**Background**

A small firm builds inspection equipment to order for harbour authorities, ship surveyors and dive contractors. It needs an underwater inspection drone with lights, to survey hulls and structures on a tether or swimming beside a diver. Silt throws light back into the picture, so lamps must also stand well away from the cameras.

**Goals**

- Work at 100 m in the sea, sealed to IP68.
- Make 2 knots ahead and 1 knot sideways, and rise, turn and pitch under control.
- Run 1.5 hours at an average 100 W from a 14.4 V supply.
- Let the crew change the battery on deck without exposing the electronics.
- Carry at least 1,500 lumens of its own forward light.
- Hold two separate lamps, each up to 600 mm from its mount. Each mount is rated for 1 kg.
- Follow a diver's sound beacon, and take a satellite position at the surface.
- Rise slowly if power fails, in sea and fresh water.

**Constraints**

- With the lamp arms off, it fits a transport case of 620 × 500 × 310 mm inside.
- Complete with arms and lamps it weighs at most 12 kg.
- The tether may pull upwards with 550 N.
- The widest part of the stern takes a 200 N knock from astern.
- Lamp mounts are 25 mm balls, to suit divers' equipment. The lamps are 62 to 66 mm across, 130 mm long, weigh about 0.55 kg and have an M8 threaded hole.
- An action camera in a dive case rides in front, on its usual two 3 mm fingers and M5 screw.
- It lives in salt water and sun, and is rinsed after each dive.
- About 60 are built a year. At a selling price near €20,000, parts and materials should stay under €7,000, tooling included.

**Design reasoning**

## What the water asks for

At 100 m the sea presses with 1.0 MPa. A body 0.41 m wide and 0.20 m high, taken as a blunt box, drags ½ × 1025 × 1.03² × 0.083 = 45 N at 2 knots. On deck the tether and the stern knock govern instead.

## Design decisions

**1. A flooded body round small dry housings.** A dry body of 450 × 400 × 190 mm, 70% full, displaces 24 litres and must weigh 24 kg to dive. That is twice the limit. I let water fill the body and keep only the electronics, battery and headlights dry.

**2. Four level thrusters at 25°, three upright.** Each gives 25 N at its peak torque of 0.2 N m, so about 25 × 0.12/0.2 = 15 N at its rated 0.12 N m.

- At 45° the level four would give 4 × 15 × cos 45° = 42 N ahead, less than the drag.
- At 25° they give, before losses, 54 N ahead and 25 N sideways continuously, or 91 N and 42 N at peak.
- Two upright thrusters amidships lift; a third at the tail pitches.

The bow jets must pass between the lift tunnels and the flanks. Their ducts therefore end in an upright slot of 46 × 100 mm: 41 cm², against 35 cm² round the propeller hub.

The lift tunnels open above and below, where a diver's hand or a slack tether could enter. A printed grille closes each of the four mouths, some 70 mm or more from the blades. Its gaps of 9 mm are closer than the tail's 10 mm and leave 34 cm² open. The thrust that these grilles cost the lift pair is to be measured in the tank.

**3. One flooded motor, used seven times.** A geared motor would need a shaft seal good for 100 m. A potted outrunner runs wet and drives the propeller directly.

- 0.2 N m at 0.029 N m/A takes 6.9 A; the drivers are rated 20 A.
- Magnets and propeller sit on the same bell, so the drive torque bypasses the 5 mm stainless shaft.
- Two water-lubricated flanged bushes carry it. They sit in an aluminium tube, so a resin base that swells changes neither bore nor end play.

**4. An aluminium pressure housing.** The tube is 130 mm outside with a 3.5 mm wall.

- Hoop stress is 1.0 × 130/(2 × 3.5) = 19 MPa, against a yield near 275 MPa. The thinner counterbores at the ends lie outside the seals, with water on both sides.
- Even as an endless tube it buckles only at about 3.3 MPa.
- Stainless steel of the same wall weighs 2.6 kg instead of 0.9 kg.
- The screw holes lie in the counterbores, so the O-rings never cross a hole edge.

**5. The battery in its own pod.** Cells in the main housing would mean opening the electronics on a wet deck. The pod drops out below on two thumb screws. Four cells in series with one string hold 86 Wh, too little. Two strings hold 14.4 × 12 = 173 Wh, or 1.7 hours at 100 W. The pack gives 60 A; seven motors at their full 110 W, 7.6 A each, take 53 A, and lamps and logic a few more.

**6. Metal from tether to frame.** Thin printed hulls and formed shells should not carry the lift. The eye pulls on a 6 mm aluminium plate, four 14 mm pillars and two shoes, which are screwed through the 8 mm HDPE frame into two aluminium rails.

- Plate, with the rear pillars taking everything: 550 × 90/4 = 12.4 N m over 24 × 6 mm net, 86 MPa.
- Shoe screws: prying puts up to 800 N on an M3 screw, whose proof load is about 2.2 kN.

**7. Stern guards on pins.** A 200 N knock acts 136 mm outboard of two pins set 79 mm apart: 200 × 136/79 = 344 N, about 390 N with the direct share. Half of that, on a 63 mm lever, bends a 10 mm aluminium pin to about 125 MPa, under half its yield. Bolting the guards to the printed hull would put this into a 1.8 mm wall. Two grilles tie the pin ends together and cover the tail tunnel.

**8. Arms that float.** Each has three two-ball clamps, a 345 mm float link and a 168 mm thin link. Straight, it puts the lamp axis 38 + 345 + 38 + 168 + 38 + 70 = 697 mm from the base ball. A thin tube throughout would hang the lamp's weight on the clamps and upset the trim. The 60 × 260 mm carbon tube displaces 735 cm³ and more than carries lamp and clamps under water.

On deck a straight arm held level loads its root clamp with 5.8 N m. A wing knob drawn up by hand grips with an estimated 6 N m, and its wings have no room to grow above plate and shell. Elbow and wrist keep their knobs; the root clamp has an M6 nut, tightened with a spanner to 5 N m.

- Screw: 5/(0.2 × 0.006) = 4.2 kN. Its thread is greased, so it may reach 5/(0.15 × 0.006) = 5.6 kN, against a yield near 9 kN.
- Grip: each ball takes half, in two seats at 41° with 9.4 mm radius. At a friction of 0.2 that is 2 × 0.2 × 2.1/sin 41° × 9.4 = 12 N m.
- Jaw, at the higher load: 2.8 kN × 19 mm over 17 × 9 mm net, about 230 MPa, against a yield near 275 MPa.
- Mount: rated for 1.25 kg, the whole arm, it carries 5.8 × 1.25/1.2 = 6.0 N m, which bends the ball's 10 mm neck to 61 MPa.

**9. Leads that unplug.** Seventeen leads end in plugs on the rear cap; only the battery cable has a gland there. The housing can thus be closed and vacuum tested on the bench. Six keyings separate the kinds of lead. Plugs are 12.5 mm across and closed holes on their way 14 mm, so a unit is changed with its plug on. Motor leads lie in open slots in nose cones and pylons.

**10. Ears, eyes and trim.** Four hydrophones sit at the corners, two in bow pods and two in the stern guards, for a wide base. Two 1,000 lm headlights flank the camera. Foam lies high and steel discs low, at four stations reached from below, so the trim changes between sea and fresh water without opening a shell.

## Making sixty a year

The cost aim rules out injection moulds for large skins at this volume.

- **Shells:** vacuum formed from 2.5 mm ASA, routed; 3° draft lets them off the tool.
- **Inner hull, propellers, thruster bases, pods, chin:** printed in tough resin and lacquered against sun and water. The inner hull is parted into five pieces.
- **Ducts, straps, guards, feet, lift grilles:** printed in ASA. The straps print flat, so their pull runs along the layers.
- **Frame and foam:** routed from sheet.
- **Housings, balls, link ends, pins, pillars:** turned from 6061-T6, hard anodised.
- **Clamp jaws and knobs:** milled.
- **Plate, shoes, rails, tail grilles:** laser cut. The tray is cut and bent from 1050 aluminium, which carries heat to the caps.
- **Bought:** motor parts, drivers, computer, cameras, sonar, antenna, connectors, glass, carbon tubes, cells and lamps.

## Assembly and service

1. Build the seven thrusters.
2. Fit sockets, tray and boards to the rear cap; slide on the tube and front cap; test under vacuum.
3. Screw rails, shoes with pillars, thrusters and inner hulls to the frame.
4. Add headlights, guards, pins and grilles; thread the leads plug first.
5. Hold the housing tail up, plug in, lower it into its cradles and strap it down.
6. Fit foam and antenna, then the bottom shell with its two lift grilles bonded in. Bond the top shell onto its posts in place, so the drone is its own jig, and the other two grilles into it.
7. Fit camera, battery, arm plate and arms; tighten the root nuts to 5 N m; trim in a tank.

In service a rotor comes out after one axial screw, reached through the nose cone's tip. At the bow the duct comes off first, at the stern pair the pylon that takes the nose cone's place, at the tail the grilles, under the lift pair the battery and the bottom shell, and above it the arm plate and the top shell, as the 11 mm shaft collar doesn't pass the 10 mm hole in the upper grille.

## Check against the brief

| Target | Verdict |
|---|---|
| 100 m, IP68 | To be tested. Of the tubes, the floats have the least margin: about 1.9 MPa to buckle, taking 50 GPa for the weave. The lamps are rated for exactly 100 m. Battery connector, relief valve, vacuum test plug, hydrophones, sonar, antenna and the action camera's case are listed without a depth; their makers must confirm 100 m |
| 2 knots, 1 knot sideways | To be tested, and with it the control of rise, turn and pitch. Floats set across the flow add about 25 N, so 2 knots with arms needs more than the continuous rating. For that speed they must be turned along the flow, and the remaining drag measured |
| 1.5 h at 100 W, 14.4 V | Met by a new pack's capacity, 1.7 h. Cold and age may take 13% of it, no more: the loss has to be measured and a limit set for renewing packs; steady full speed draws more and shortens it |
| Battery change | Met: the pod comes out with the housing shut, while the drone hangs or lies on its side |
| 1,500 lm | Met, 2,000 lm |
| 600 mm lamp distance | Met, 697 mm |
| 1 kg a mount | Met by calculation. On deck an arm weighs about 1.2 kg, so each mount is rated for 1.25 kg; under water the float carries most of that. The root clamp's grip is to be tested |
| Beacon | To be tested |
| Satellite position | To be tested. With arms on, the antenna rides under water: even with the floats lowered onto the shell, some 67 mm of each tube, 0.19 litres, stays above it, and the lift to spare is only 60 to 110 g. So arms must be removed, or a dive with them needs the antenna on a mast that comes off for the case, its height to be found in the tank |
| Slow rise | To be tested in the tank; estimated 60 to 110 g of lift. Fresh water takes about 0.34 kg, so some of the sea's discs must come off first, their number to be found there |
| Case size | Met, about 550 × 437 × 275 mm |
| 12 kg | Missed, estimated 14.1 kg. Pressure parts, pins and rails are the price of strength. Without arms it weighs 14.1 − 2 × 1.2 = 11.7 kg, before more grilles, but the limit counts the arms: will you accept the excess? |
| 550 N tether | To be proof tested |
| 200 N knock | Pins hold by calculation; printed guards to be tested |
| 25 mm balls, M8 lamps, camera fingers | Met: 25 mm balls, M8 studs, 3.3 mm slots and an M5 screw |
| Salt, sun and rinsing | To be tested |
| Cost | Not costed; parts, materials and tooling have to be priced against €7,000 before release. Formed and printed skins, one motor type and one clamp type serve it |

Other weak spots, all still open:

- The root clamp's grip of 12 N m rests on an assumed friction of 0.2. It has to be tested wet, with the arm straight and level; until then the arm needs a hand under it on deck.
- Going astern, the bow jets strike the cheeks and lose up to a third of their thrust, by estimate. Sideways, one of them always runs astern, which cuts into the 25 N. If the tank shows less than 1 knot, the cheeks must be cut back.
- The four level propellers have no grilles; hands and slack tether must keep clear of them. With a diver alongside, they need grilles as close as the tail's at both ends. Their distance from the blades, their way round leads and pylons, the way out for the rotors and the thrust they cost have to be worked out; the speed test must include their drag.

To the buyer: the model that follows has neither the grilles of the level propellers nor the antenna mast. I hold back its release until those grilles are in, the cost is priced and you have answered on the weight. The mast can follow the tank trials.

design.py (build123d, millimetres) builds the pieces and their assembly, and ends with product, the parts list, where each made piece names the folder of its shop programs. Its other words: bodies: what moves as one, the first standing still; joins: how the copies of a body hold; joints: a tree, each at 0 in the pose drawn; cables: drawn only; order: each copy with the way it comes from, and how far; show: about six seconds of the product at work; yearly: how many are made in a year; spec: the ratings, loads, sizes and flows of such a product; drives: what moves each axis; tools: tool points with their payload; balances: it walks, flies, swims or balances. Part 1 of 4:

FILE: design.py
"""Underwater inspection drone: seven thrusters, a flooded shell round one pressure housing, two lamp arms."""
import math
from bisect import bisect
from functools import cache
from itertools import accumulate

from build123d import *


# The nose points to -y and port is +x. Heights count from the seam between the shells.
FOOT_Z = -129
SIDES = (1, -1)
UP = (Align.CENTER, Align.CENTER, Align.MIN)
DOWN = (Align.CENTER, Align.CENTER, Align.MAX)
PITCH = {2.5: 0.45, 3: 0.5, 4: 0.7, 5: 0.8, 6: 1, 8: 1.25, 10: 1, 12: 1, 16: 1.5}
CLEAR = {2.5: 2.9, 3: 3.4, 3.5: 4, 4: 4.5, 5: 5.5, 6: 6.6, 10: 10.5}
PILOT, RESIN_PILOT = {2.9: 2.3, 3.5: 2.8}, {2.9: 2.5, 3.5: 3}
INSERT_D, INSERT_L, INSERT_PLAY = 5.5, 8, 0.1  # bonded M4 inserts

# Shells. Rows: y, half width, height, fullness, spine hump, brow over each headlight, share of the nose's sweep
SKIN_ROWS = {
    1: [(-281, 24, 9, 2.5, 0, 0, 1), (-281, 80, 27, 3, -2, 3, 1), (-281, 140, 46, 3.6, -4, 9, 1), (-281, 185, 59, 4.2, -5, 14, 1),
        (-280, 203, 66, 4.5, -5, 15, 1), (-266, 205, 71, 4.4, 0, 13, 0.96), (-238, 206, 79, 4.2, 14, 8, 0.8), (-195, 207, 88, 4, 15, 2, 0.55),
        (-130, 207, 97, 4, 8, 0, 0.22), (-55, 207, 103, 4, 3, 1, 0), (20, 205, 103, 4.2, 1, 1, 0), (95, 200, 100, 4.2, 0, 0, 0),
        (150, 190, 94, 4, 2, 0, 0), (200, 175, 80, 3.5, 2, 0, 0)],
    -1: [(-281, 24, 9, 2.5, 0, 0, 1), (-281, 80, 28, 3, 1, 0, 1), (-281, 140, 48, 3.6, 3, 0, 1), (-281, 185, 62, 4.2, 6, 0, 1),
         (-280, 203, 70, 4.6, 8, 0, 1), (-266, 205, 76, 4.8, 8, 0, 0.96), (-238, 206, 83, 5, 6, 0, 0.8), (-195, 207, 89, 5.5, 5, 0, 0.55),
         (-130, 207, 94, 6, 2, 0, 0.22), (-55, 207, 97, 6.2, 0, 0, 0), (20, 205, 90, 6, 2, 0, 0), (95, 200, 54, 5, 26, 0, 0),
         (150, 190, 56, 4.5, 20, 0, 0), (200, 175, 56, 4, 12, 0, 0)]}
NOSE_SWEEP, NOSE_RAKE = 680, 250  # the nose falls back by x^2 / sweep + z^2 / rake
HUMP_SPAN, BROW_AT, BROW_SPAN = 0.48, 0.54, 0.26  # shares of the half width
SHELL_WALL, SHELL_DRAFT, SHELL_GAP, SEAM_GAP, BOND_LINE = 2.5, 3, 0.7, 0.3, 0.2
INTAKE = [(69, 0), (73, 26), (81, 42), (92, 64), (111, 74), (135, 66), (160, 53), (184, 42), (197, 14), (196, -18), (181, -47), (146, -62), (104, -57), (78, -35)]
BAY_HALF, BAY_TOP, BAY_CORNER, BAY_BACK = 57, 53, 54, -212
FLANK_CUT = [((230, -118), 0), ((169, -55), 20)]  # the bow jets leave behind this edge
DISH_R, DISH_ANGLE, DISH_Z = 39.5, 35, {1: 80, -1: 84}  # mouths of the lift tunnels
SHELL_SCREWS = {1: [(45, -177), (105, 85)], -1: [(70, -225), (82, 34)]}
DIMPLE_R, DIMPLE_DEEP, DENT_BLEND = 5.5, 1.5, 5
SEAM_SCREW, SCOOP_R = (201, -155), 4
NOSE_POST, NOSE_POST_D = (52, -243), 9
FOREHEAD_Y, FOREHEAD_R, FOREHEAD_DEEP = -210, 120, 4  # the shallow dish above the camera bay
AIR_VENTS = [((-50, -231), 4), ((0, -80), 4)]  # place, diameter
PEG_D, PEG_PLAY = 4, 0.2  # two pegs place each piece that is bonded to the bottom shell

# Inner hull and frame. Plan of the port half: corner, radius
HULL_PLAN = [((62, -268), 0), ((85, -232), 70), ((90, -172), 6), ((78, -162), 6), ((78, -108), 12), ((167, -76), 45),
             ((167, 78), 100), ((141, 131), 40), ((60, 176), 30), ((0, 176), 0)]
HULL_WALL, HULL_FLOOR, HULL_SPLIT, FRAME_T = 1.8, 1.6, 22, 8
DECK = FRAME_T / 2
POST_D = 11
HULL_SCREWS = [(78, -200), (81, -92), (155, 10), (155, 36), (66, 100), (42, 163)]
HULL_SCREW_Z, BUTT_FLANGE = (-17, 8), (9, 3)  # the fore and aft hulls butt on flanges
CRADLES, CRADLE_T, CRADLE_HALF = (SHELL_SCREWS[1][0][1], 7), 4, 92
STRAP_W, STRAP_T, STRAP_SCREW_X, STRAP_FOOT_Z = 12, 4, 80, 11
BAND_T, BAND_GAP = 3, 2  # the straps squeeze the housing's sponge bands by a third
WINDOW_HALF, PLUG_ROOM, PRONG_X, TAIL_HALF, TAIL_END = 67.5, (53, 58), 45, 66, 274
TAIL_WEB_X, TAIL_FLARE = 24, 1.5  # two webs tie the tail tunnel to the hull
RAIL_X, RAIL_T, RAIL_SCREWS = 71.5, 6, (-160, -76, -5)  # two rails carry the bow when the drone hangs on its tether
SHOE_T, SHOE_SCREWS, SHOE_ROOM_D = 6, (35, 60, 86), 17  # the pillars stand on two shoes, screwed through the frame to the rails
SHOE_PLAN = [((66, 13.5), 2), ((91, 13.5), 5), ((91, 34), 8), ((79, 48), 8), ((79, 95), 5), ((38, 95), 3), ((33, 78), 5), ((66, 58), 8)]
RAIL_DEPTHS = [(-167, 12), (-40, 20), (40, 20), (62, 12), (93, 12)]  # y, depth under the frame
FLOOD_AT, FLOOD_D = (120, 52), 40  # lets water and air through the frame
PORT_AT, PORT_TOP, PORT_POST_D, PORT_HEAD = (66, 140), 91, 19, (25, 13)  # tether socket to port, main switch to starboard; head: across, high
PORT_THREAD, PORT_INSERT_D, BACK_SHELL = 16, 20, (12, 22)  # the contacts of both lie potted in a back shell that is moulded onto the lead
FOAM_POST, BOSS_D = (151, 60), 8.5
# Braces tie the tall posts to the wall: heights, corners. Water, air and cables pass between them and the floor
BRACES = {1: [((8, 14), [(172, 49), SHELL_SCREWS[1][1], PORT_AT]), ((8, 14), [SHELL_SCREWS[1][1], (135, 140)]), ((20, 49), [PORT_AT, (PORT_AT[0], 180)])],
          -1: [((20, 49), [(95, SHELL_SCREWS[-1][0][1]), SHELL_SCREWS[-1][0], (70, CRADLES[0])]), ((20, 49), [(172, 34), SHELL_SCREWS[-1][1], (165, 110)])]}
BRACE_T, RIB_T, FOOT_RIB = 2.5, 3, (86, 97)  # a rib backs the shell over the stern feet: half width, y

# Thrusters
TOE = 25
BOW_AT, STERN_AT, LIFT_AT = (138, -160), (152, 190), (116, -40)
TAIL_AT = (0, 222)
BORE_R, RING_R, RING_T, RING_BOLT_R, SPOKES = 39, 48, 5, 43.5, 8
DUCT_L, LUG_T, LUG_L, LUG_OUT, LUG_R, LUG_HOLES = 42, 8, 30, 59, 54, (9, 23)
JET_Z = DECK + LUG_T / 2
# A bow duct ends in an upright slot, a little larger in area than the propeller's ring, so that its jet passes between lift tunnel and flank
NOZZLE, NOZZLE_SHIFT, NOZZLE_Z, NOZZLE_WALL, DUCT_PILOT_L = (46, 100), 5.5, (19, 60, 66), 2.5, 10  # wide, high; outboard; start, land, lip
HUB_R, HUB_T, CONE_WALL, CONE_SKIRT, CONE_SCREW_Z, LEAD_R = 20, 8, 2.5, 9, -12, 10.5
PROP_R, PROP_PITCH, BLADES, BLADE_Z, BLADE_EDGE = 38, 60, 3, 11, 0.7
BLADE_ROWS = [(15, 18, 2.8), (27, 23, 2.2), (39, 19, 1.5)]  # radius, chord, thickness
SHAFT_D, SHAFT_Z, BUSH_D, STEM_D, STEM_L = 5, (-16, 28), 7, 12, 19
STEM_THREAD, STEM_COLLAR_D = 12, 15  # an aluminium tube, which doesn't swell, holds bushes and stator and sets the end play
CLIP_GROOVE, CLIP_D, CLIP_T = (4, 0.8), 9, 0.7  # DIN 6799 size 4
STATOR_D, STATOR_Z, MAGNET_D = 26, (3, 17), 32
BELL_D, BELL_Z, BELL_SCREW_R = 35, (2, 20.1, 25), 10  # mouth, floor, back
LEAD_BACK, LEAD_SLOT = 42, 5.5  # a motor lead comes in this far upstream of the ring, and lies in open slots
FLUSH_D = 4  # water leaves the motor through bell and hub
BUSH_BORE, BUSH_PRESS, BUSH_FLANGE = 5.15, 0.06, (11, 1)  # pressed in, the bore closes to 5.08; soaked, to 5.07
COLLAR_D, COLLAR_FLOOR, END_PLAY, COLLAR_THREAD_L = 11, 2, 0.2, 7  # the collar leaves through the nose cone's tip, and frees the rotor

# Stern guards and pylons, about the stern thruster's axis
GUARD_OUT, GUARD_IN, GUARD_TOP, GUARD_LOW, GUARD_T, GUARD_BLEND = 63, 51, 62, -70, (6, 17), 2
GUARD_PLAN = [((69, 173), 11), ((109, 176), 40), ((213, 225), 0), ((198, 258), 0), ((134, 228), 60), ((86, 228), 30), ((59, 270), 10), ((37, 270), 10)]
# Each guard hangs on two pins through the frame, clear of the printed hull; the tail thruster's two grilles tie the four pins into a cage
GUARD_PINS, PIN_D, PIN_CHAMFER, PIN_HOLE, PIN_THREAD_L, PIN_SLEEVE_D = [(77, 184), (52, 259)], 10, 0.5, 10.2, 12, 15
GRILLE_T, GRILLE_GAP, GRILLE_BAR, GRILLE_RIM, GRILLE_SPOKES = 2, 10, 2, 3, (4, 8, 8)  # neither a finger nor a bight of tether passes
LIFT_RIM, LIFT_GRILLE_H = 2, 3  # the lift tunnels' grilles lie in the dishes of the shells
GRILLE_PLAN = [((58, 180), 20), ((88, 172), 8), ((85, 193), 8), ((50, 204), 15), ((48, 242), 12), ((61, 253), 8), ((61, 268), 8)]
STERN_POD, STERN_POD_SIZE = (39, -59, 20), (20, 20, 32)
PHONE_TROUGH = [(21, 8), (29, 24)]  # the hydrophone's lead leaves the pod by a bore, then lies in an open trough: from the capsule, width ahead of the lead
PYLON_ROWS = [(10, 161, 4, 8, -2), (36, 165, 12, 19, -3), (72, 172, 14, 18, -3), (108, 177, 13, 15, -1), (142, 174, 19, 18, 2)]  # y, x, half width, half height, z
PYLON_SCREW, PYLON_PILOT_L = (172, 46), 13  # into the frame's edge
PYLON_SLIT = 4.2  # the motor lead is pressed up through the pylon's underside

# Fittings
POD_AT, POD_SIZE, POD_ROLL = (188, -152, -59), (33, 63, 25), 35
POD_SCOOPS, POD_SCOOP_ANGLE = [(-27, 7, 7), (-47, 5, 13)], 51  # from the pod's middle, half width, half length
POD_PEGS, FOOT_PEG, CHIN_PEGS = (-180, -120), 9, [(0, -198), (0, -170)]
PHONE_D, PHONE_L, PHONE_SEAT, PHONE_Y = 16, 10, 17, -139  # hydrophone capsules
FEET = {"bow": (92, -143), "stern": (65, 84)}
FOOT_SOLE, FOOT_ROOT, FOOT_H = (13, 26), (25, 44), {"bow": 56, "stern": 80}
CHIN_Y, CHIN_Z, CHIN_HALF, CHIN_WALL, CHIN_BLEND = (-233, -156), (-119, -97), 13, 4, 6
CAMERA_PIVOT, ACTION_CASE = (0, -230, -91), (74, 34, 55)
FORK_HALF, NUT_SUNK, HEX_POCKET = CHIN_HALF - CHIN_WALL - 0.2, 2, 8.2  # the pocket traps an M5 nut or bolt head
LIGHT_AT, LIGHT_DIP, LIGHT_D, LIGHT_L = (108, -249, 47), 12, 36, 44
LIGHT_THREAD, LIGHT_GLASS, SADDLE_Z = 30, (26, 5), (-41, -29)
SONAR_AT, SONAR_D, SONAR_Z = (0, -128), 36, (-110, -68)

# Pressure housing for 100 m
TUBE_D, TUBE_WALL, HOUSING_Y = 130, 3.5, (-210, 30)
CAP_FLANGE, CAP_SPIGOT, CAP_RECESS_D, CAP_PLATE = 4, 21, (106, 113), {"front": 7, "rear": 10}  # the recess widens beyond the screws
PRY_X, PRY_W = 62.6, 2  # a slot for a blade on each side of a flange
SEAL_CORD, GROOVE_W, GROOVE_DEEP, CAP_GROOVES, CAP_SCREW_AT = 2.5, 3.15, 2, (9.5, 14.5), 4
RELIEF, RELIEF_L, MOUTH_L = 1, 6.2, 9  # the screw holes lie in a counterbore that the O-rings pass untouched; a 20 degree lead-in follows
TUBE_L, TUBE_BORE = HOUSING_Y[1] - HOUSING_Y[0] - 2 * CAP_FLANGE, TUBE_D - 2 * TUBE_WALL
SNOUT_D, SNOUT_L, SNOUT_BORE, WINDOW_D, WINDOW_T, BEZEL_T, BEZEL_BOLT_R = 46, 31, 18, 30, 4, 3, 19
FRONT_PORTS, CAMERA_SCREWS = [(22, 38), (-22, 38)], [(14, 0), (-14, 0)]  # depth sensor and vacuum port
GLAND_H, GLAND_STEM, POWER_THREAD, POWER_CABLE_D = 18, 10, 16, 10  # M10 x 1, and M16 x 1.5 for the battery cable
SOCKET_AF, SOCKET_H, LEAD_PLUG_D, LEAD_PLUG_Z = 14, 12, 12.5, (5, 22)  # every other lead plugs into a bulkhead socket
SLEEVE_AF, SLEEVE_HEX_Z = 10, (13, 19)  # the plug maker's slotted socket, 15 across, turns any sleeve with all its neighbours fitted
CONTACTS, CODE_KEY = (6, 4.5), (3.8, 1.1)  # a plug's insert: across, long; its two keys: reach, width
CODES = {"A": (40, ("bow", "stern", "lift", "tail")), "B": (65, ("light",)), "C": (90, ("bow phone", "stern phone")),
         "D": (115, ("sonar", "antenna")), "E": (140, ("tether",)), "F": (165, ("switch",))}  # angle between the keys, and the leads that have it
PLUG_WAY, GROMMET_D = LEAD_PLUG_D + 1.5, 18  # every closed hole on a lead's way passes its plug
INLETS = {"bow 1": (42, 15), "bow -1": (-42, 15), "lift 1": (21, 15), "lift -1": (-21, 15), "tail": (0, 15),
          "light 1": (33, 33), "light -1": (-33, 33), "antenna": (-12, 37), "stern 1": (21, -15), "stern -1": (-21, -15),
          "stern phone 1": (42, -15), "stern phone -1": (-42, -15), "tether": (0, -15), "bow phone 1": (31.5, -35),
          "bow phone -1": (-31.5, -35), "sonar": (10.5, -35), "switch": (-10.5, -35), "battery": (10.5, 39)}  # x, z on the rear cap

# Electronics tray; boards as middle y, size, fixing holes and plugs
TRAY_T, TRAY_HALF, TRAY_FRONT, TRAY_Z, TRAY_LIP, TRAY_SCREWS = 3, 51.8, -194, -8, 8, [(31.5, 3), (-31.5, 3)]
TRAY_BACK, FRONT_WALL = HOUSING_Y[1] - CAP_PLATE["rear"], HOUSING_Y[0] + CAP_PLATE["front"]
TAB_X, TAB_Z, TAB_GAP, HEAT_PAD_T = (20, 43), (-28, -12), 2, 2.5  # heat leaves by the rear lip, and by two tabs that press pads on the front cap: 1.2 K/W
GUIDE_X, GUIDE_W, GUIDE_L, GUIDE_H, GUIDE_PLAY = 47.8, 4.4, 21, 18, 0.5  # forks on the front cap for the tray's free end
TRAY_SLOTS = [((25, -13), 16, 34), ((-19, -13), 28, 34), ((0, -158), 30, 8)]
DRIVER_X, DRIVER_Y, DRIVER_SIZE = {"bow 1": 42, "bow -1": -42, "stern 1": 28, "stern -1": -28, "lift 1": 14, "lift -1": -14, "tail": 0}, -48, (12, 28, 6)
BOARDS = {
    "power": (-112, (100, 84), [(45, 12), (-45, 12), (45, -37), (-45, -37)],
              {**{name: (x, 35) for name, x in DRIVER_X.items()}, "battery": (36, -12), "light 1": (28, -36), "light -1": (-28, -36),
               "switch": (-42, -4), "control": (9, -36), "computer": (-10, -36)}),
    "control": (-181, (90, 34), [(40, 12), (-40, 12), (40, -6), (-40, -6)],
                {"drivers": (-19, 11), "power": (9, 11), "antenna": (27, 11), "computer": (-26, -11), "depth": (26, -11), "leak": (-12, -11)}),
    "acoustic": (-62, (84, 44), [(37, 17), (-37, 17), (37, -17), (-37, -17)],
                 {"stern phone 1": (-24, 16), "bow phone 1": (-8, 16), "bow phone -1": (8, 16), "stern phone -1": (24, 16), "computer": (0, -16)})}
BOARD_T, BOARD_HOLE, STANDOFF_L, STANDOFF_D = 1.6, 3.2, 8, 4.2
COMPUTER_Y, COMPUTER_SIZE, COMPUTER_SCREWS = -120, (87, 50, 22), [(30, -120), (-30, -120)]
MODEM_AT, DESICCANT_AT = (30, -182), (-32, -182)

# Battery pod, changed from below
WELL_AT, WELL_D, WELL_MOUTH, WELL_ROOF = (0, 122), 88, -92, (23, 31)
WELL_RIBS, WELL_RIB_TAPER, WELL_PLAY, WELL_VENT = 4, 25, 0.4, ((0, 154), 5)  # ribs centre the can before its plug meets the roof
CAN_D, CAN_BORE, CAN_L, CAN_END = 84, 78, 110, 7
LID_D, LID_T, LID_RECESS_D, LID_SCREW_R = 116, 3, (58, 66), 52
THUMB_L, THUMB_NECK = 16, 10  # the thumb screws' necks hang captive in the lid's tapped holes
POD_NUT, POD_NUT_KEY, POD_POST_D = (7, 10), (10, 8), 15  # the lid is drawn against two nuts that hang by their heads: shank across, long; head, flats
POWER_PLUG_D, POWER_PLUG_H, POWER_PIN, SOCKET_FLANGE, SOCKET_R, SOCKET_SCREW_R = 15, 18, (7, 10), 3.5, 12, 17
PACK_H, PACK_BOARD_T, PAD_T = 76, 5, 9  # the lid squeezes the pad to 6
CELL, CELL_RING_R, PACK_CORE_D, CORE_LEAD_X = (21.2, 70), 27.8, 32, 12  # the connector's tails come down between the cells in a slack S
PACK_PLUG, PACK_PLUG_X, PACK_PLUG_NOSE, PACK_PLUG_GRIP = (16, 8.4), (3, 12, 30), 7, 0.04  # it lies in the lid's recess: wide, high; back, seam, socket's end

# Flotation and trim
FOAM_Z = {"side": (14, 49), "stern": (49, 74), "crown": (74, 89)}
FOAM_FLANK = [((162, 33), 5), ((162, 76), 30), ((132, 131), 20)]
FOAM_PLAN = {"side": [*FOAM_FLANK, ((80, 160), 5), ((80, 67), 10), ((112, 33), 10)], "stern": [*FOAM_FLANK, ((58, 172), 20)],
             "crown": [((62, -165), 20), ((62, 15), 50), ((134, 15), 5), ((134, 92), 30), ((114, 126), 20), ((52, 126), 6), ((48, 150), 10)]}
TAIL_FOAM_W = 18  # a block on each guard's pins spaces it from the frame and floats the cage
ANTENNA_AT, ANTENNA_D, ANTENNA_H = (0, 116), 30, 39  # its head stands above shell and arm plate
WEIGHT_D, WEIGHT_T, TRIM_BOSS_D, TRIM_FLOOR, TRIM_BOLT_L = 40, 6, 16, 5, {"bow": 35, "stern": 45}
TRIM = {(50, -152, -60): 2, (108, 97, -24): 4}  # seats of the port trim stations, and the weights on each for the sea with both arms

# Arms. Poses as (bearing, rise) of: root clamp, float link, elbow clamp, thin link, lamp clamp, lamp stem, lamp
BALL_D, NECK_D, NECK_FILLET, BALL_GAP = 25, 10, 2, 38  # the one-inch ball of underwater camera arms
BASE_BALL, EYE_AT, PLATE_Z, PLATE_T = (64, 37, 133), (0, 63), 105, 6
EYE_D, EYE_WIRE, EYE_RISE, EYE_COLLAR, EYE_STUD_L = 24, 6, 8, (20, 2.5), 16
PILLARS, PILLAR_D, PILLAR_L, PILLAR_THREAD_L = [(80, HULL_SPLIT), (45, 86)], 14, PLATE_Z - DECK - SHOE_T, 16  # they tie arms and tether to the shoes
STUD_D, STUD_L, BASE_STUD_L = 8, 12, 18
BALL_KEY, PILLAR_KEY, KEY_L, KEY_PLAY = (12, 9), (10, 8), 5.5, 0.3  # diameter, flats: they keep base balls and pillars from turning
FLOAT_L, FLOAT_D, FLOAT_TUBE = 345, 60, 260
THIN_L, THIN_D, THIN_TUBE = 168, 28, 108
CARBON_WALL, PLUG_L = {FLOAT_D: 1.5, THIN_D: 1}, 10
JAW_R, JAW_T, JAW_WAIST, JAW_EYE, JAW_GAP, JAW_CHAMFER, SEAT_ANGLE = 14, 9, 12, 12, 15, 1.5, 82
KNOB_HUB, KNOB_WING_T, KNOB_LOOP, KNOB_RIM, KNOB_SPLAY = (12, 15, 10), 4, (19, 27, 16), 2.5, 20  # loop: middle from the axis, length, width
LAMP_STEM, LAMP_BOSS, LAMP_D, LAMP_HEAD_D, LAMP_FRONT, LAMP_BACK = 70, 36, 62, 66, 75, -55
LAMP_THREAD = 56
ARM_POSE = {1: [(-16, 47), (-9, 20), (-11, -53), (-22, -83), (-30, -62), (148, -79), (-77, -8)],
            -1: [(202, 51), (193, 29), (14, -83), (219, -81), (255, -69), (210, -80), (-94, 0)]}
CLAMP_POSE = {1: [(-99, 170), (-101, 165), (-120, 105)], -1: [(-78, 10), (-77, 0), (-8, 35)]}  # bearing of the screw, turn of the knob; the root clamp has a nut instead


# ---------------------------------------------------------------- shared features
def turned(profile):
    """A solid of revolution about z from (radius, z) corners; a third number is the radius of the arc that ends there."""
    with BuildPart() as part:
        with BuildSketch(Plane.XZ):
            with BuildLine():
                for a, b in zip(profile, profile[1:] + profile[:1]):
                    if len(b) > 2:
                        RadiusArc(a[:2], b[:2], b[2])
                    else:
                        Line(a[:2], b)
            make_face()
        revolve(axis=Axis.Z)
    return part.part


def corner(a, b, c, r):
    """Start, middle and end of the arc of radius r in the corner a-b-c."""
    u, v = (a - b).normalized(), (c - b).normalized()
    half = math.radians(u.get_angle(v)) / 2
    return b + u * (r / math.tan(half)), b + (u + v).normalized() * (r / math.sin(half) - r), b + v * (r / math.tan(half))


def outline(corners):
    """A face from ((x, y), radius) corners."""
    p = [Vector(*at) for at, _ in corners]
    if sum(a.cross(b).Z for a, b in zip(p, p[1:] + p[:1])) < 0:
        return outline(corners[::-1])
    arcs = [corner(p[k - 1], p[k], p[(k + 1) % len(p)], r) if r else (p[k],) for k, (_, r) in enumerate(corners)]
    with BuildSketch(mode=Mode.PRIVATE) as sketch:
        with BuildLine():
            for before, arc in zip(arcs[-1:] + arcs, arcs):
                if (before[-1] - arc[0]).length > 1e-6:
                    Line(before[-1], arc[0])
                if len(arc) > 1:
                    ThreePointArc(*arc)
        make_face()
    return sketch.sketch


def both_sides(half):
    """The corners of a port half and of its mirror image."""
    half = [c for c in half if c[0][0]]
    return half + [((-x, y), r) for (x, y), r in half[::-1]]


def pairs(spots):
    return [(s * x, *rest) for x, *rest in spots for s in SIDES]


def prism(sketch, z0, z1, plane=Plane.XY):
    with BuildPart() as part:
        with BuildSketch(plane.offset(min(z0, z1))):
            add(sketch)
        extrude(amount=abs(z1 - z0))
    return part.part


def rod(d, a, b):
    a, b = Vector(a), Vector(b)
    return Solid.make_cylinder(d / 2, (b - a).length, Plane(a, z_dir=b - a))


def post(d, at, z0, z1):
    return rod(d, (*at, min(z0, z1)), (*at, max(z0, z1)))


def block(x, y, z):
    return Solid.make_box(*(abs(b - a) for a, b in (x, y, z)), Plane((min(x), min(y), min(z))))


def sharp_edges(solid):
    """The edges whose two faces don't run into each other."""
    def kink(edge):
        first, second = (face.normal_at(edge @ 0.5) for face in solid.faces() if edge in face.edges())
        return first.get_angle(second)

    return [edge for edge in solid.edges() if kink(edge) > 30]


def slot(wide, a, b, z0, z1):
    """An upright slot with round ends about two places in the plan."""
    a, b = Vector(a), Vector(b)
    with BuildPart() as part:
        with BuildSketch(Plane((a + b) / 2 + (0, 0, z0), x_dir=b - a, z_dir=(0, 0, 1))):
            SlotCenterToCenter((b - a).length, wide)
        extrude(amount=z1 - z0)
    return part.part


def egg(rx, ry, rz):
    """An ellipsoid with its poles on z."""
    with BuildPart() as part:
        Sphere(1)
        scale(by=(rx, ry, rz))
    return part.part


def ring_of(r, count, start=0):
    return [(r * math.cos(a), r * math.sin(a)) for a in (math.radians(start + 360 * k / count) for k in range(count))]


def frame_at(origin, z, x=None):
    return Plane(origin, x_dir=x, z_dir=z).location


def spot(place, *at):
    return (place * Pos(*at)).position


def way(place, *along):
    return spot(place, *along) - place.position


def other_hand(piece):
    with BuildPart() as part:
        add(piece)
        mirror(about=Plane.YZ, mode=Mode.REPLACE)
    return part.part


# ---------------------------------------------------------------- skin
def bell(u):
    return math.cos(u * math.pi / 2) ** 2 if abs(u) < 1 else 0


@cache
def skin_section(side, u):
    """The port half of the skin's section, u rows from the nose, from seam to crown, with the length run along it."""
    rows = SKIN_ROWS[side]
    rows = [[2 * a - b for a, b in zip(rows[0], rows[1])], *rows, [2 * a - b for a, b in zip(rows[-1], rows[-2])]]
    k = min(max(int(u), 0), len(rows) - 4)
    t = u - k
    weights = ((1 - t) ** 3, 3 * t ** 3 - 6 * t * t + 4, -3 * t ** 3 + 3 * t * t + 3 * t + 1, t ** 3)
    y, half, high, n, hump, brow, sweep = (sum(w * row[i] for w, row in zip(weights, rows[k:])) / 6 for i in range(7))
    draft, points = math.tan(math.radians(SHELL_DRAFT)), []
    for step in range(241):
        c, s = math.cos(step * math.pi / 480), math.sin(step * math.pi / 480)
        across, rise = (v / (c ** n + s ** n) ** (1 / n) for v in (c, s))
        z = high * rise + hump * bell(across / HUMP_SPAN) + brow * bell((across - BROW_AT) / BROW_SPAN)
        x = (half - draft * high * rise) * across
        points.append((x, y + sweep * (x * x / NOSE_SWEEP + z * z / NOSE_RAKE + draft * z), z))
    return points, [0, *accumulate(math.dist(a, b) for a, b in zip(points, points[1:]))]


def skin_point(side, u, v):
    points, run = skin_section(side, u)
    k = min(max(bisect(run, v * run[-1]) - 1, 0), len(run) - 2)
    t = (v * run[-1] - run[k]) / (run[k + 1] - run[k])
    return Vector(*(a + (b - a) * t for a, b in zip(points[k], points[k + 1])))


@cache
def skin(side, depth=0):
    """The top (1) or bottom (-1) half of the body, less depth all round; it runs a little past the seam."""
    count, across, sections = 3 * (len(SKIN_ROWS[side]) - 1), 18, []
    for i in range(count + 1):
        u, half = i / 3, []
        for j in range(across + 1):
            v = j / across
            normal = (skin_point(side, u + 0.01, v) - skin_point(side, u - 0.01, v)).cross(skin_point(side, u, v + 0.01) - skin_point(side, u, v - 0.01))
            half.append(skin_point(side, u, v) - normal.normalized() * depth)
        half.insert(0, half[0] * 2 - half[1])
        if i in (0, count):
            half = [Vector(p.X, half[1].Y, p.Z) for p in half]
        points = [(p.X, p.Y, side * p.Z) for p in half[:-1]] + [(0, half[-1].Y, side * half[-1].Z)] + [(-p.X, p.Y, side * p.Z) for p in half[-2::-1]]
        sections.append(Wire([Edge.make_spline([Vector(p) for p in points], parameters=list(range(len(points)))), Edge.make_line(points[-1], points[0])]))
    return Solid.make_loft(sections)


@cache
def skin_z(side, x, y, depth=0):
    """How far the skin stands from the seam over a place in the plan."""
    return max(side * p.Z for p, _ in skin(side, depth).find_intersection_points(Axis((x, y, 0), (0, 0, 1))))


@cache
def seat_z(side, x, y):
    """The floor of a shell screw's dimple, from the seam."""
    return round(min(skin_z(side, abs(x) + dx, y + dy) for dx, dy in ring_of(DIMPLE_R, 4, 45)) - DIMPLE_DEEP)


def dents(side, depth):
    """What is formed into a shell, grown by depth: tunnel mouths, screw dimples, the forehead's dish, and the scoops of the seam screws."""
    flip = Rot(0, 90 - 90 * side, 0)

    def cup(r, angle, high):
        r += depth * math.tan(math.radians(45 - angle / 2))
        return turned([(0, -depth), (r, -depth), (r + (high + depth) * math.tan(math.radians(angle)), high), (0, high)])

    found = [Pos(x, y, side * (DISH_Z[side] - 6)) * flip * cup(DISH_R - 6 * math.tan(math.radians(DISH_ANGLE)), DISH_ANGLE, 40) for x, y in pairs([LIFT_AT])]
    found += [Pos(x, y, side * seat_z(side, x, y)) * flip * cup(DIMPLE_R, 50, 12) for x, y in pairs(SHELL_SCREWS[side])]
    if side > 0:
        fore, middle, aft = (Vector(0, y, skin_z(side, 0, y)) for y in (FOREHEAD_Y - 20, FOREHEAD_Y, FOREHEAD_Y + 20))
        out = Vector(1, 0, 0).cross(aft - fore).normalized()
        found.append(frame_at(middle + out * (FOREHEAD_R - FOREHEAD_DEEP), (1, 0, 0), out) * Solid.make_sphere(FOREHEAD_R + depth))
    else:
        for x, y in pairs([SEAM_SCREW]):
            lean = frame_at((x, y, 0), (-math.copysign(math.tan(math.radians(SHELL_DRAFT)), x), 0, -1), (0, math.copysign(1, x), 0))
            vee = outline([((-30, 30 - (SCOOP_R + depth) * 2 ** 0.5), 0), ((0, -(SCOOP_R + depth) * 2 ** 0.5), SCOOP_R + depth), ((30, 30 - (SCOOP_R + depth) * 2 ** 0.5), 0)])
            found.append((lean * prism(vee, -10, 110)) & block((-300, 300), (-300, 0), (-100, depth - SHELL_WALL)))
    return found


@cache
def formed(side, depth):
    with BuildPart() as part:
        add(skin(side, depth))
        add(dents(side, depth), mode=Mode.SUBTRACT)
        crown = part.faces().filter_by(GeomType.BSPLINE).sort_by(SortBy.AREA)[-1]
        fillet(crown.inner_wires().edges(), DENT_BLEND - depth)
    return part.part


def shell_plan():
    """The trim line of both shells, seen from above."""
    lip = FLANK_CUT[1][0][0] - HULL_PLAN[5][0][0]
    stern = [((x + lip, y + lip * (k > 0)), r) for k, ((x, y), r) in enumerate(HULL_PLAN[6:-1])]
    return outline(both_sides([((FLANK_CUT[0][0][0], -300), 0), *FLANK_CUT, *stern]))


def intake_outline(s):
    with BuildSketch(mode=Mode.PRIVATE) as sketch:
        with BuildLine():
            Spline(*[(s * x, z) for x, z in INTAKE], periodic=True)
        make_face()
    return sketch.sketch


def bay_outline(side):
    """The camera bay: an arch in the top shell, seen from ahead, and a notch in the bottom shell, seen from below."""
    if side > 0:
        return outline(both_sides([((BAY_HALF, -30), 0), ((BAY_HALF, BAY_TOP), BAY_CORNER)]))
    return outline(both_sides([((BAY_HALF, -310), 0), ((BAY_HALF, BAY_BACK), 20)]))


def lid_notches():
    with BuildSketch(mode=Mode.PRIVATE) as sketch:
        with Locations(WELL_AT):
            SlotCenterToCenter(2 * LID_SCREW_R, POD_POST_D + 3)
    return sketch.sketch


def shell_openings(side):
    """Round openings that are routed from above or below, as (place, diameter)."""
    found = [(at, 2 * DISH_R) for at in pairs([LIFT_AT])]
    if side < 0:
        return found + [(WELL_AT, WELL_D + 2 * HULL_WALL + 2), (SONAR_AT, SONAR_D + 2)] + [(seat[:2], WEIGHT_D + 4) for seat in pairs(TRIM)]
    found.append((ANTENNA_AT, ANTENNA_D + 2))
    return found + [(at, PILLAR_D + 3) for at in pairs(PILLARS)] + [(at, 18) for at in pairs([BASE_BALL[:2]]) + [EYE_AT]] + [(at, PORT_HEAD[0] + 2) for at in pairs([PORT_AT])]


def pod_place(s, y=PHONE_Y):
    """A place on a bow pod's long axis, with z pointing out of the shell."""
    return Pos(s * POD_AT[0], y, POD_AT[2]) * Rot(0, s * (90 + POD_ROLL), 0)


def belly_hole(inside, out):
    """Where a line from within leaves the bottom shell, and the way back in."""
    out = Vector(out)
    return tuple(max((p for p, _ in skin(-1).find_intersection_points(Axis(inside, out))), key=out.dot)), tuple(-out)


def pod_hole(s, y):
    return belly_hole(pod_place(s, y).position, way(pod_place(s), 0, 0, 1))


def peg_holes(which, s=1):
    """The two holes that place a pod, the chin, or a bow or stern foot."""
    if which == "pod":
        return [pod_hole(s, y) for y in POD_PEGS]
    spots = CHIN_PEGS if which == "chin" else [(s * FEET[which][0], FEET[which][1] + t * FOOT_PEG) for t in SIDES]
    return [belly_hole((*at, 0), (0, 0, -1)) for at in spots]


def pegs(which):
    r = (PEG_D - PEG_PLAY) / 2
    return [frame_at(*hole) * turned([(0, -3), (r, -3), (r, SHELL_WALL - 0.7), (r - 0.4, SHELL_WALL - 0.3), (0, SHELL_WALL - 0.3)]) for hole in peg_holes(which)]


def shell_holes(side):
    """Drilled holes, as (place on the outside, direction, diameter)."""
    found = [((x, y, side * seat_z(side, x, y)), (0, 0, -side), 5) for x, y in pairs(SHELL_SCREWS[side])]
    if side > 0:
        return found + [((*at, skin_z(side, *at)), (0, 0, -1), d) for at, d in AIR_VENTS]
    found += [((x, y, -SHELL_WALL), (0, 0, 1), CLEAR[3]) for x, y in pairs([SEAM_SCREW])] + [(*hole, PEG_D) for hole in peg_holes("chin")]
    for s in SIDES:
        found += [(*pod_hole(s, PHONE_Y), PHONE_D + 1)] + [(*hole, PEG_D) for which in ("pod", *FEET) for hole in peg_holes(which, s)]
    return found


@cache
def shell(side):
    with BuildPart() as part:
        add(formed(side, 0))
        add(prism(shell_plan(), SEAM_GAP * (side > 0), side * 150), mode=Mode.INTERSECT)
        add([prism(intake_outline(s), 205, 300, Plane.XZ) for s in SIDES], mode=Mode.SUBTRACT)
        add(prism(bay_outline(1), 235, 300, Plane.XZ) if side > 0 else prism(bay_outline(-1), 10, -150), mode=Mode.SUBTRACT)
        add(formed(side, SHELL_WALL), mode=Mode.SUBTRACT)
        add([post(d, at, 0, side * 150) for at, d in shell_openings(side)], mode=Mode.SUBTRACT)
        if side < 0:
            add(prism(lid_notches(), 0, -150), mode=Mode.SUBTRACT)
        add([rod(d, Vector(at) - Vector(along) * 3, Vector(at) + Vector(along) * 6) for at, along, d in shell_holes(side)], mode=Mode.SUBTRACT)
    return part.part


def make_top_shell():
    return shell(1)


def make_bottom_shell():
    return shell(-1)


# ---------------------------------------------------------------- pieces bonded to the shells
def on_pod(y):
    """A place on the line of a pod's scoops, from its middle."""
    share, angle = math.sqrt(1 - (y / POD_SIZE[1]) ** 2), math.radians(POD_SCOOP_ANGLE)
    return Vector(-POD_SIZE[2] * share * math.sin(angle), y, POD_SIZE[0] * share * math.cos(angle))


@cache
def make_port_pod():
    place = pod_place(1, POD_AT[1])
    with BuildPart() as part:
        add(place * Rot(90, 0, 0) * Rot(0, 0, -90) * egg(POD_SIZE[0], POD_SIZE[2], POD_SIZE[1]))
        add(skin(-1, -BOND_LINE), mode=Mode.SUBTRACT)
        add(pegs("pod"))
        add([pod_place(1) * post(PHONE_D + 0.4, (0, 0), 0, PHONE_SEAT + PHONE_L), post(2 * SCOOP_R + 1, SEAM_SCREW, 0, -100)], mode=Mode.SUBTRACT)
        for y, wide, long in POD_SCOOPS:
            add(place * frame_at(on_pod(y), on_pod(y + 1) - on_pod(y - 1)) * egg(wide, wide, long), mode=Mode.SUBTRACT)
    return part.part


def make_starboard_pod():
    return other_hand(make_port_pod())


@cache
def foot(which):
    with BuildPart() as part:
        for size, z in ((FOOT_SOLE, FOOT_Z), (FOOT_ROOT, FOOT_Z + FOOT_H[which])):
            with BuildSketch(Plane((*FEET[which], z))):
                RectangleRounded(*size, size[0] * 0.4)
        loft()
        fillet(part.faces().sort_by(Axis.Z)[0].edges(), 2)
        add(skin(-1, -BOND_LINE), mode=Mode.SUBTRACT)
        add(pegs(which))
    return part.part


def make_port_bow_foot():
    return foot("bow")


def make_starboard_bow_foot():
    return other_hand(foot("bow"))


def make_port_stern_foot():
    return foot("stern")


def make_starboard_stern_foot():
    return other_hand(foot("stern"))


def make_chin():
    (front, back), (low, high) = CHIN_Y, CHIN_Z
    wing = BAY_BACK + 1
    with BuildPart() as part:
        with BuildSketch(Plane.YZ):
            add(outline([((front, high), 3), ((front, low), 0), ((front + 30, low), 50), ((back, -93), 0), ((back, -80), 0), ((wing + 3, -80), 0), ((wing + 3, high), 0)]))
        extrude(amount=CHIN_HALF, both=True)
        fillet(part.edges().filter_by(Axis.Y).group_by(Axis.Z)[0], CHIN_BLEND)
        for y, half, z in ((wing, 56, -104), (back - 4, 26, -90)):
            with BuildSketch(Plane.XZ.offset(-y)):
                add(outline(both_sides([((CHIN_HALF - 1, z), 0), ((half, -80), 0)])))
        loft()
        add(block((CHIN_WALL - CHIN_HALF, CHIN_HALF - CHIN_WALL), (front - 1, wing + 6), (low + CHIN_WALL, 0)), mode=Mode.SUBTRACT)
        add(skin(-1, -BOND_LINE), mode=Mode.SUBTRACT)
        add(pegs("chin"))
        add(post(CLEAR[3.5], (0, CAMERA_PIVOT[1] + 6), low, high), mode=Mode.SUBTRACT)
    return part.part


NUT_SEAT = frame_at((FORK_HALF - NUT_SUNK, 0, 0), (1, 0, 0), (0, 1, 0))


def make_camera_fork():
    """Three prongs for the two 3 mm fingers of the standard action camera mount; the origin is on the pivot."""
    floor = CHIN_Z[0] + CHIN_WALL - CAMERA_PIVOT[2]
    with BuildPart() as part:
        with BuildSketch(Plane.YZ):
            add(outline([((-7, 7), 6), ((-7, -6), 4), ((-1, floor), 0), ((15, floor), 0), ((15, -12), 3), ((7, -6), 3), ((7, 7), 6)]))
        extrude(amount=FORK_HALF, both=True)
        add([block((s * 1.5, s * 4.8), (-20, 20), (-8.5, 20)) for s in SIDES], mode=Mode.SUBTRACT)
        add([rod(CLEAR[5], (-20, 0, 0), (20, 0, 0)), NUT_SEAT * hexagon(HEX_POCKET, 0, NUT_SUNK)], mode=Mode.SUBTRACT)
        add(post(PILOT[3.5], (0, 6), floor, floor + 11), mode=Mode.SUBTRACT)
    return part.part


@cache
def make_port_nose_post():
    with BuildPart() as part:
        add(post(NOSE_POST_D, NOSE_POST, DECK, 100))
        add(skin(1, SHELL_WALL), mode=Mode.INTERSECT)
        add(post(PILOT[3.5], NOSE_POST, DECK, DECK + 11), mode=Mode.SUBTRACT)
    return part.part


def make_starboard_nose_post():
    return other_hand(make_port_nose_post())


@cache
def make_port_seam_block():
    x, y = SEAM_SCREW
    with BuildPart() as part:
        with BuildSketch(Plane.XZ.offset(-y)):
            add(outline([((x - 4, 0), 0), ((x + 10, 0), 0), ((x + 10, 22), 0), ((x, 22), 0), ((x - 4, 15), 0)]))
        extrude(amount=8, both=True)
        add(skin(1, SHELL_WALL), mode=Mode.INTERSECT)
        add(post(PILOT[2.9], SEAM_SCREW, 0, 12), mode=Mode.SUBTRACT)
    return part.part


def make_starboard_seam_block():
    return other_hand(make_port_seam_block())


# ---------------------------------------------------------------- thrusters: z runs downstream from the back of the spoked ring
def heading(bearing, rise=0):
    bearing, rise = math.radians(bearing), math.radians(rise)
    return Vector(math.cos(rise) * math.cos(bearing), math.cos(rise) * math.sin(bearing), math.sin(rise))


def level_place(at, toe, s):
    """A level thruster's duct, with x towards its lug."""
    return frame_at((s * at[0], at[1], JET_Z), heading(90 - s * toe), heading(-s * toe) * -s)


DUCTS = [level_place(at, toe, s) for at, toe in ((BOW_AT, TOE), (STERN_AT, -TOE)) for s in SIDES]
THRUSTERS = {"bow 1": DUCTS[0], "bow -1": DUCTS[1], "stern 1": DUCTS[2] * Rot(0, 0, -90), "stern -1": DUCTS[3] * Rot(0, 0, 90),
             **{f"lift {s}": frame_at((s * LIFT_AT[0], LIFT_AT[1], DECK), (0, 0, -1), (0, 1, 0)) for s in SIDES},
             "tail": frame_at((*TAIL_AT, DECK), (0, 0, -1), (0, -1, 0))}
TUNNELS = pairs([LIFT_AT]) + [TAIL_AT]
RING_HOLES, FLUSH_HOLES = ring_of(RING_BOLT_R, 4, 45), ring_of(BELL_SCREW_R, 2, 90)
CONE_SEAT = HUB_R - 0.6
CONE_LUG_R = HUB_R - CONE_WALL - 0.1


def make_thruster_base():
    with BuildPart() as part:
        add(turned([(BORE_R, 0), (RING_R, 0), (RING_R, 1.5 - RING_T), (RING_R - 1.5, -RING_T, 1.5), (BORE_R + 1.5, -RING_T), (BORE_R, 1.5 - RING_T, 1.5)]))
        with BuildSketch(Plane.YZ.offset(HUB_R - 2)):
            with Locations((0, -RING_T / 2 + 0.2)):
                SlotOverall(RING_T - 1, 2.6, rotation=90)
        spoke = extrude(amount=BORE_R - HUB_R + 4, mode=Mode.PRIVATE)
        with PolarLocations(0, SPOKES):
            add(spoke)
        add(turned([(STEM_THREAD / 2, -HUB_T), (STEM_THREAD / 2, 0), (HUB_R, 0), (HUB_R, -HUB_T)]))
        with BuildSketch(Plane.XY.offset(-HUB_T)):
            Circle(CONE_LUG_R)
            Circle(9, mode=Mode.SUBTRACT)
            Rectangle(9, 2 * HUB_R, mode=Mode.INTERSECT)
        extrude(amount=1 - CONE_SKIRT)
        add(rod(RESIN_PILOT[2.9], (0, -HUB_R, CONE_SCREW_Z), (0, HUB_R, CONE_SCREW_Z)), mode=Mode.SUBTRACT)
        add([post(CLEAR[3], at, 0, -RING_T) for at in RING_HOLES], mode=Mode.SUBTRACT)
        add(slot(LEAD_SLOT, (LEAD_R, 0), heading(180 / SPOKES) * (HUB_R + 1), -HUB_T, 0), mode=Mode.SUBTRACT)
    return part.part


STEM_R, STEM_CORE_R = STEM_D / 2 - 0.1, STEM_THREAD / 2 - 0.7  # under the stator's bond line; at the thread's relief
BEARING_TUBE = [(BUSH_D / 2, STEM_L), (STEM_R - 0.5, STEM_L), (STEM_R, STEM_L - 0.5), (STEM_R, STATOR_Z[0]), (STEM_COLLAR_D / 2, STATOR_Z[0]), (STEM_COLLAR_D / 2, 0),
                (STEM_CORE_R, 0), (STEM_CORE_R, -2), (STEM_THREAD / 2, -2), (STEM_THREAD / 2, 0.7 - HUB_T), (STEM_CORE_R, -HUB_T), (BUSH_D / 2, -HUB_T)]


def make_bearing_tube():
    return turned(BEARING_TUBE)


def duct_lug(root):
    return prism(outline([((root, 0), 0), ((LUG_OUT, 0), 0), ((LUG_OUT, LUG_L), 4), ((root, LUG_L), 0)]), -LUG_T / 2, LUG_T / 2, Plane.XZ)


def duct_holes():
    return [post(PILOT[2.9], at, 0, DUCT_PILOT_L) for at in RING_HOLES] + [rod(CLEAR[3.5], (LUG_R, -LUG_T, z), (LUG_R, LUG_T, z)) for z in LUG_HOLES]


def make_duct():
    with BuildPart() as part:
        add(turned([(BORE_R, 0), (BORE_R, 24), (BORE_R + 1.5, DUCT_L), (BORE_R + 3.5, DUCT_L), (RING_R, 0, 170)]))
        add(duct_lug(BORE_R + 3))
        add(duct_holes(), mode=Mode.SUBTRACT)
    return part.part


def nozzle(grow):
    """A bow duct's passage, from the round bore to the slot, grown all round."""
    (wide, high), (start, land, lip), r = NOZZLE, NOZZLE_Z, BORE_R + grow
    x, y = ring_of(r, 1, 40)[0]
    quarters = [(x, y), (-x, y), (-x, -y), (x, -y), (x, y)]
    with BuildPart() as part:
        with BuildSketch(Plane.XY.offset(start)) as bore:
            with BuildLine():
                for a, b in zip(quarters, quarters[1:]):
                    RadiusArc(a, b, -r)
            make_face()
        with BuildSketch(Plane((-NOZZLE_SHIFT, 0, land))) as outlet:
            SlotOverall(high + 2 * grow, wide + 2 * grow, rotation=90)
        loft(ruled=True)
        extrude(bore.sketch, amount=start, dir=(0, 0, -1))
        extrude(outlet.sketch, amount=lip - land, dir=(0, 0, 1))
    return part.part


def make_bow_duct():
    with BuildPart() as part:
        add(nozzle(NOZZLE_WALL))
        add(turned([(0, 0), (RING_R, 0), (RING_R - 0.5, DUCT_PILOT_L + 1), (BORE_R + 1, NOZZLE_Z[0] - 3), (0, NOZZLE_Z[0] - 3)]))
        add(duct_lug(HUB_R))
        add(nozzle(0), mode=Mode.SUBTRACT)
        add(duct_holes(), mode=Mode.SUBTRACT)
    return part.part


def cone_screw_holes():
    return [rod(d, (0, s * r, CONE_SCREW_Z), (0, s * (HUB_R + 6), CONE_SCREW_Z)) for s in SIDES for d, r in ((CLEAR[3], 15), (6.2, CONE_SEAT))]


def make_nose_cone():
    inner, shoulder = HUB_R - CONE_WALL, -HUB_T - CONE_SKIRT
    with BuildPart() as part:
        add(turned([(inner, -HUB_T), (HUB_R, -HUB_T), (HUB_R, shoulder), (0, shoulder - 15, 21), (0, shoulder - 15 + CONE_WALL), (inner, shoulder, -18.5)]))
        add(cone_screw_holes() + [slot(LEAD_SLOT, (0, 0), (LEAD_R, 0), -40, 0), post(PLUG_WAY, (0, 0), 0, -40)], mode=Mode.SUBTRACT)
    return part.part

@cache
def make_right_propeller():
    hub, back = HUB_R - 0.5, BELL_Z[2]
    with BuildPart() as blade:
        for r, chord, thick in BLADE_ROWS:
            with BuildSketch(Plane((r, 0, BLADE_Z), x_dir=(0, 2 * math.pi * r, PROP_PITCH), z_dir=(1, 0, 0))):
                with BuildLine():
                    for s in SIDES:
                        ThreePointArc((s * chord / 2, s * BLADE_EDGE / 2), (0, s * thick / 2), (-s * chord / 2, s * BLADE_EDGE / 2))
                        Line((s * chord / 2, -BLADE_EDGE / 2), (s * chord / 2, BLADE_EDGE / 2))
                make_face()
        loft()
        Cylinder(PROP_R, 60, rotation=(0, 0, 180), mode=Mode.INTERSECT)
    with BuildPart() as part:
        add(Rot(0, 0, 60) * turned([(0, back + 16), (hub, back + 3, 22), (hub, BELL_Z[0]), (0, BELL_Z[0])]))
        with PolarLocations(0, BLADES):
            add(blade.part)
        add(turned([(0, back), (BELL_D / 2 + 0.15, back), (BELL_D / 2 + 0.15, BELL_Z[0] + 0.5), (BELL_D / 2 + 0.65, BELL_Z[0]), (0, BELL_Z[0])]), mode=Mode.SUBTRACT)
        for at in ring_of(BELL_SCREW_R, 2):
            add([post(CLEAR[3], at, back, back + 4), post(6.2, at, back + 3.5, back + 20)], mode=Mode.SUBTRACT)
        add([post(FLUSH_D, at, back, back + 20) for at in FLUSH_HOLES] + [post(CLIP_D + 2, (0, 0), back, SHAFT_Z[1] + 1)], mode=Mode.SUBTRACT)
    return part.part


def make_left_propeller():
    return other_hand(make_right_propeller())


BELL_HOLE, COLLAR_HOLE = SHAFT_D - 0.03, SHAFT_D + 0.1  # on the ground shaft: a reamed press fit, sealed with retaining compound, and a slip fit
COLLAR_Z = (SHAFT_Z[0] - COLLAR_FLOOR, -HUB_T - BUSH_FLANGE[1] - END_PLAY)
COLLAR = [(COLLAR_D / 2 - 0.5, COLLAR_Z[1]), (COLLAR_D / 2, COLLAR_Z[1] - 0.5), (COLLAR_D / 2, COLLAR_Z[0]), (CLEAR[3] / 2, COLLAR_Z[0]),
          (CLEAR[3] / 2, SHAFT_Z[0]), (COLLAR_HOLE / 2, SHAFT_Z[0]), (COLLAR_HOLE / 2, COLLAR_Z[1])]
SHAFT_TAP = ((0, 0, SHAFT_Z[0]), (0, 0, 1), 3, COLLAR_THREAD_L)
BELL = [(BELL_HOLE / 2, BELL_Z[2]), (BELL_D / 2 - 0.5, BELL_Z[2]), (BELL_D / 2, BELL_Z[2] - 0.5), (BELL_D / 2, BELL_Z[0]), (MAGNET_D / 2 + 0.35, BELL_Z[0]),
        (MAGNET_D / 2 + 0.05, BELL_Z[0] + 0.3), (MAGNET_D / 2 + 0.05, STATOR_Z[1]), (MAGNET_D / 2 - 1.5, STATOR_Z[1]), (MAGNET_D / 2 - 1.5, BELL_Z[1]), (BELL_HOLE / 2, BELL_Z[1])]


def make_rotor_bell():
    with BuildPart() as part:
        add(turned(BELL))
        add([post(3, at, *BELL_Z[1:]) for at in ring_of(BELL_SCREW_R, 2)] + [post(FLUSH_D, at, *BELL_Z[1:]) for at in FLUSH_HOLES], mode=Mode.SUBTRACT)
    return part.part


def make_shaft_collar():
    return turned(COLLAR)


def make_stator():
    with BuildPart() as part:
        with BuildSketch(Plane.XY.offset(STATOR_Z[0])):
            Circle(STATOR_D / 2)
            with PolarLocations(STATOR_D / 2, 9, 20):
                Rectangle(5, 1.6, mode=Mode.SUBTRACT)
            Circle(STEM_D / 2, mode=Mode.SUBTRACT)
        extrude(amount=STATOR_Z[1] - STATOR_Z[0])
    return part.part


def make_magnet_ring():
    with BuildPart() as part:
        with BuildSketch(Plane.XY.offset(STATOR_Z[0])):
            Circle(MAGNET_D / 2)
        extrude(amount=STATOR_Z[1] - STATOR_Z[0])
        chamfer(part.edges().sort_by(Axis.Z)[-1], 0.5)
        with BuildSketch():
            Circle(STATOR_D / 2 + 0.4)
            with PolarLocations(STATOR_D / 2, 12):
                Rectangle(3.8, 1.2)
        extrude(amount=STATOR_Z[1], mode=Mode.SUBTRACT)
    return part.part


def make_bush():
    bore, seat, (flange, thick) = BUSH_BORE / 2, (BUSH_D + BUSH_PRESS) / 2, BUSH_FLANGE  # sold oversize for an H7 hole
    return turned([(bore, thick), (flange / 2, thick), (flange / 2, 0), (seat, 0), (seat, -3.5), (seat - 0.3, -4), (bore, -4)])


def make_shaft():
    r, (front, back), floor, start, end = SHAFT_D / 2, SHAFT_Z, CLIP_GROOVE[0] / 2, BELL_Z[2], BELL_Z[2] + CLIP_GROOVE[1]
    with BuildPart() as part:
        add(turned([(0, back), (r - 0.5, back), (r, back - 0.5), (r, end), (floor, end), (floor, start), (r, start), (r, front + 0.5), (r - 0.5, front), (0, front)]))
        add(tapped(*SHAFT_TAP), mode=Mode.SUBTRACT)
    return part.part


def make_shaft_clip():
    with BuildPart() as part:
        with BuildSketch():
            Circle(CLIP_D / 2)
            Circle(CLIP_GROOVE[0] / 2, mode=Mode.SUBTRACT)
            Rectangle(CLIP_D, 0.8 * CLIP_GROOVE[0], align=(Align.MIN, Align.CENTER), mode=Mode.SUBTRACT)
        extrude(amount=CLIP_T)
    return part.part


# ---------------------------------------------------------------- wet cables
GUARD_PLANE = Plane((*STERN_AT, JET_Z), x_dir=heading(TOE), z_dir=heading(TOE - 90))
STERN_POD_AT = spot(GUARD_PLANE.location, *STERN_POD[:2], -STERN_POD[2])
STERN_PHONE_FROM = Vector(72, 146, -43)
# A bow hydrophone's lead lies loose in the bottom shell, in notches of the hull's edge; its bend gives the slack to lower the shell and unplug it
BELLY_X, BELLY_Y, NOTCH_Z, NOTCH_W = 55, -118, -76, 8
BELLY_RUN = [(BELLY_X, 65, -63), (BELLY_X, 10, -81), (BELLY_X, BELLY_Y, -86), (100, BELLY_Y, -86), (140, PHONE_Y, -80)]


def sided(s, points):
    return [Vector(s * p.X, p.Y, p.Z) for p in map(Vector, points)]


def light_place(s):
    return frame_at((s * LIGHT_AT[0], *LIGHT_AT[1:]), heading(-90, -LIGHT_DIP), (1, 0, 0))


def stern_phone_place(s):
    start, middle = sided(s, [STERN_PHONE_FROM, STERN_POD_AT])
    return frame_at(middle, middle - start) * Pos(0, 0, STERN_POD_SIZE[0] - PHONE_L - 3)


def wet_routes():
    """Each cable's diameter and corners, from the rear cap to its unit."""
    def to_motor(name, back=LEAD_BACK):
        return [spot(THRUSTERS[name], LEAD_R, 0, z) for z in (-back, STATOR_Z[0])]

    def to_port(s):
        return sided(s, [(PORT_AT[0], 84, -25), (*PORT_AT, -25), (*PORT_AT, PORT_TOP - GLAND_STEM - BACK_SHELL[1])])

    (power_x, power_z), (aerial_x, aerial_z), outlet = INLETS["battery"], INLETS["antenna"], WELL_ROOF[1] + 10
    routes = {"tail": (4.5, [(0, 64, 15), (27, 82, 38), (30, 140, 38), (0, 164, 46), *to_motor("tail")]),
              "battery": (POWER_CABLE_D, [(power_x, 60, power_z), (0, 98, outlet), (0, WELL_AT[1] - SOCKET_R, outlet)]),
              "antenna": (4, [(aerial_x, ANTENNA_AT[1] - 2, z) for z in (aerial_z, FOAM_Z["crown"][0])]),
              "tether": (4, [(0, 62, -15), (22, 69, -26), *to_port(1)]),
              "switch": (4, [(-10.5, 68, -35), *to_port(-1)]),
              "sonar": (4, [(10.5, 65, -35), (10.5, 65, -70), (10.5, 10, -80), (10.5, SONAR_AT[1] + 14, -73.5)])}
    for s in SIDES:
        routes[f"bow {s}"] = (4.5, sided(s, [(42, 66, 15), (66, 66, 38), (66, -140, 38), (74, -193, 18)]) + to_motor(f"bow {s}"))
        routes[f"stern {s}"] = (4.5, sided(s, [(21, 72, -15), (RAIL_X, 69, -21), (177, 62, -12)]) + to_motor(f"stern {s}", 60))
        routes[f"lift {s}"] = (4.5, sided(s, [(21, 74, 15), (68, 73, 22), (LIFT_AT[0], 22, DECK + LEAD_BACK)]) + to_motor(f"lift {s}"))
        routes[f"light {s}"] = (4, sided(s, [(33, 65, 33), (58, 65, 45), (54, -150, 52)]) + [spot(light_place(s), 0, 0, z) for z in (-98, -24)])
        routes[f"bow phone {s}"] = (4, sided(s, [(31.5, 65, -35), *BELLY_RUN]) + [spot(pod_place(s), 0, 0, z) for z in (-14, PHONE_SEAT)])
        routes[f"stern phone {s}"] = (4, sided(s, [(42, 64.5, -15), (74, 64.5, -33), STERN_PHONE_FROM]) + [stern_phone_place(s).position])
    return {name: (d, [Vector(INLETS[name][0], HOUSING_Y[1] + LEAD_PLUG_Z[1], INLETS[name][1]), *map(Vector, points)]) for name, (d, points) in routes.items()}


WET = wet_routes()


def bends(d, points):
    """The arcs that round a cable's corners, at a little over three diameters."""
    return [corner(a, b, c, 3 * d + 0.4) for a, b, c in zip(points, points[1:], points[2:]) if (b - a).get_angle(c - b) > 0.5]
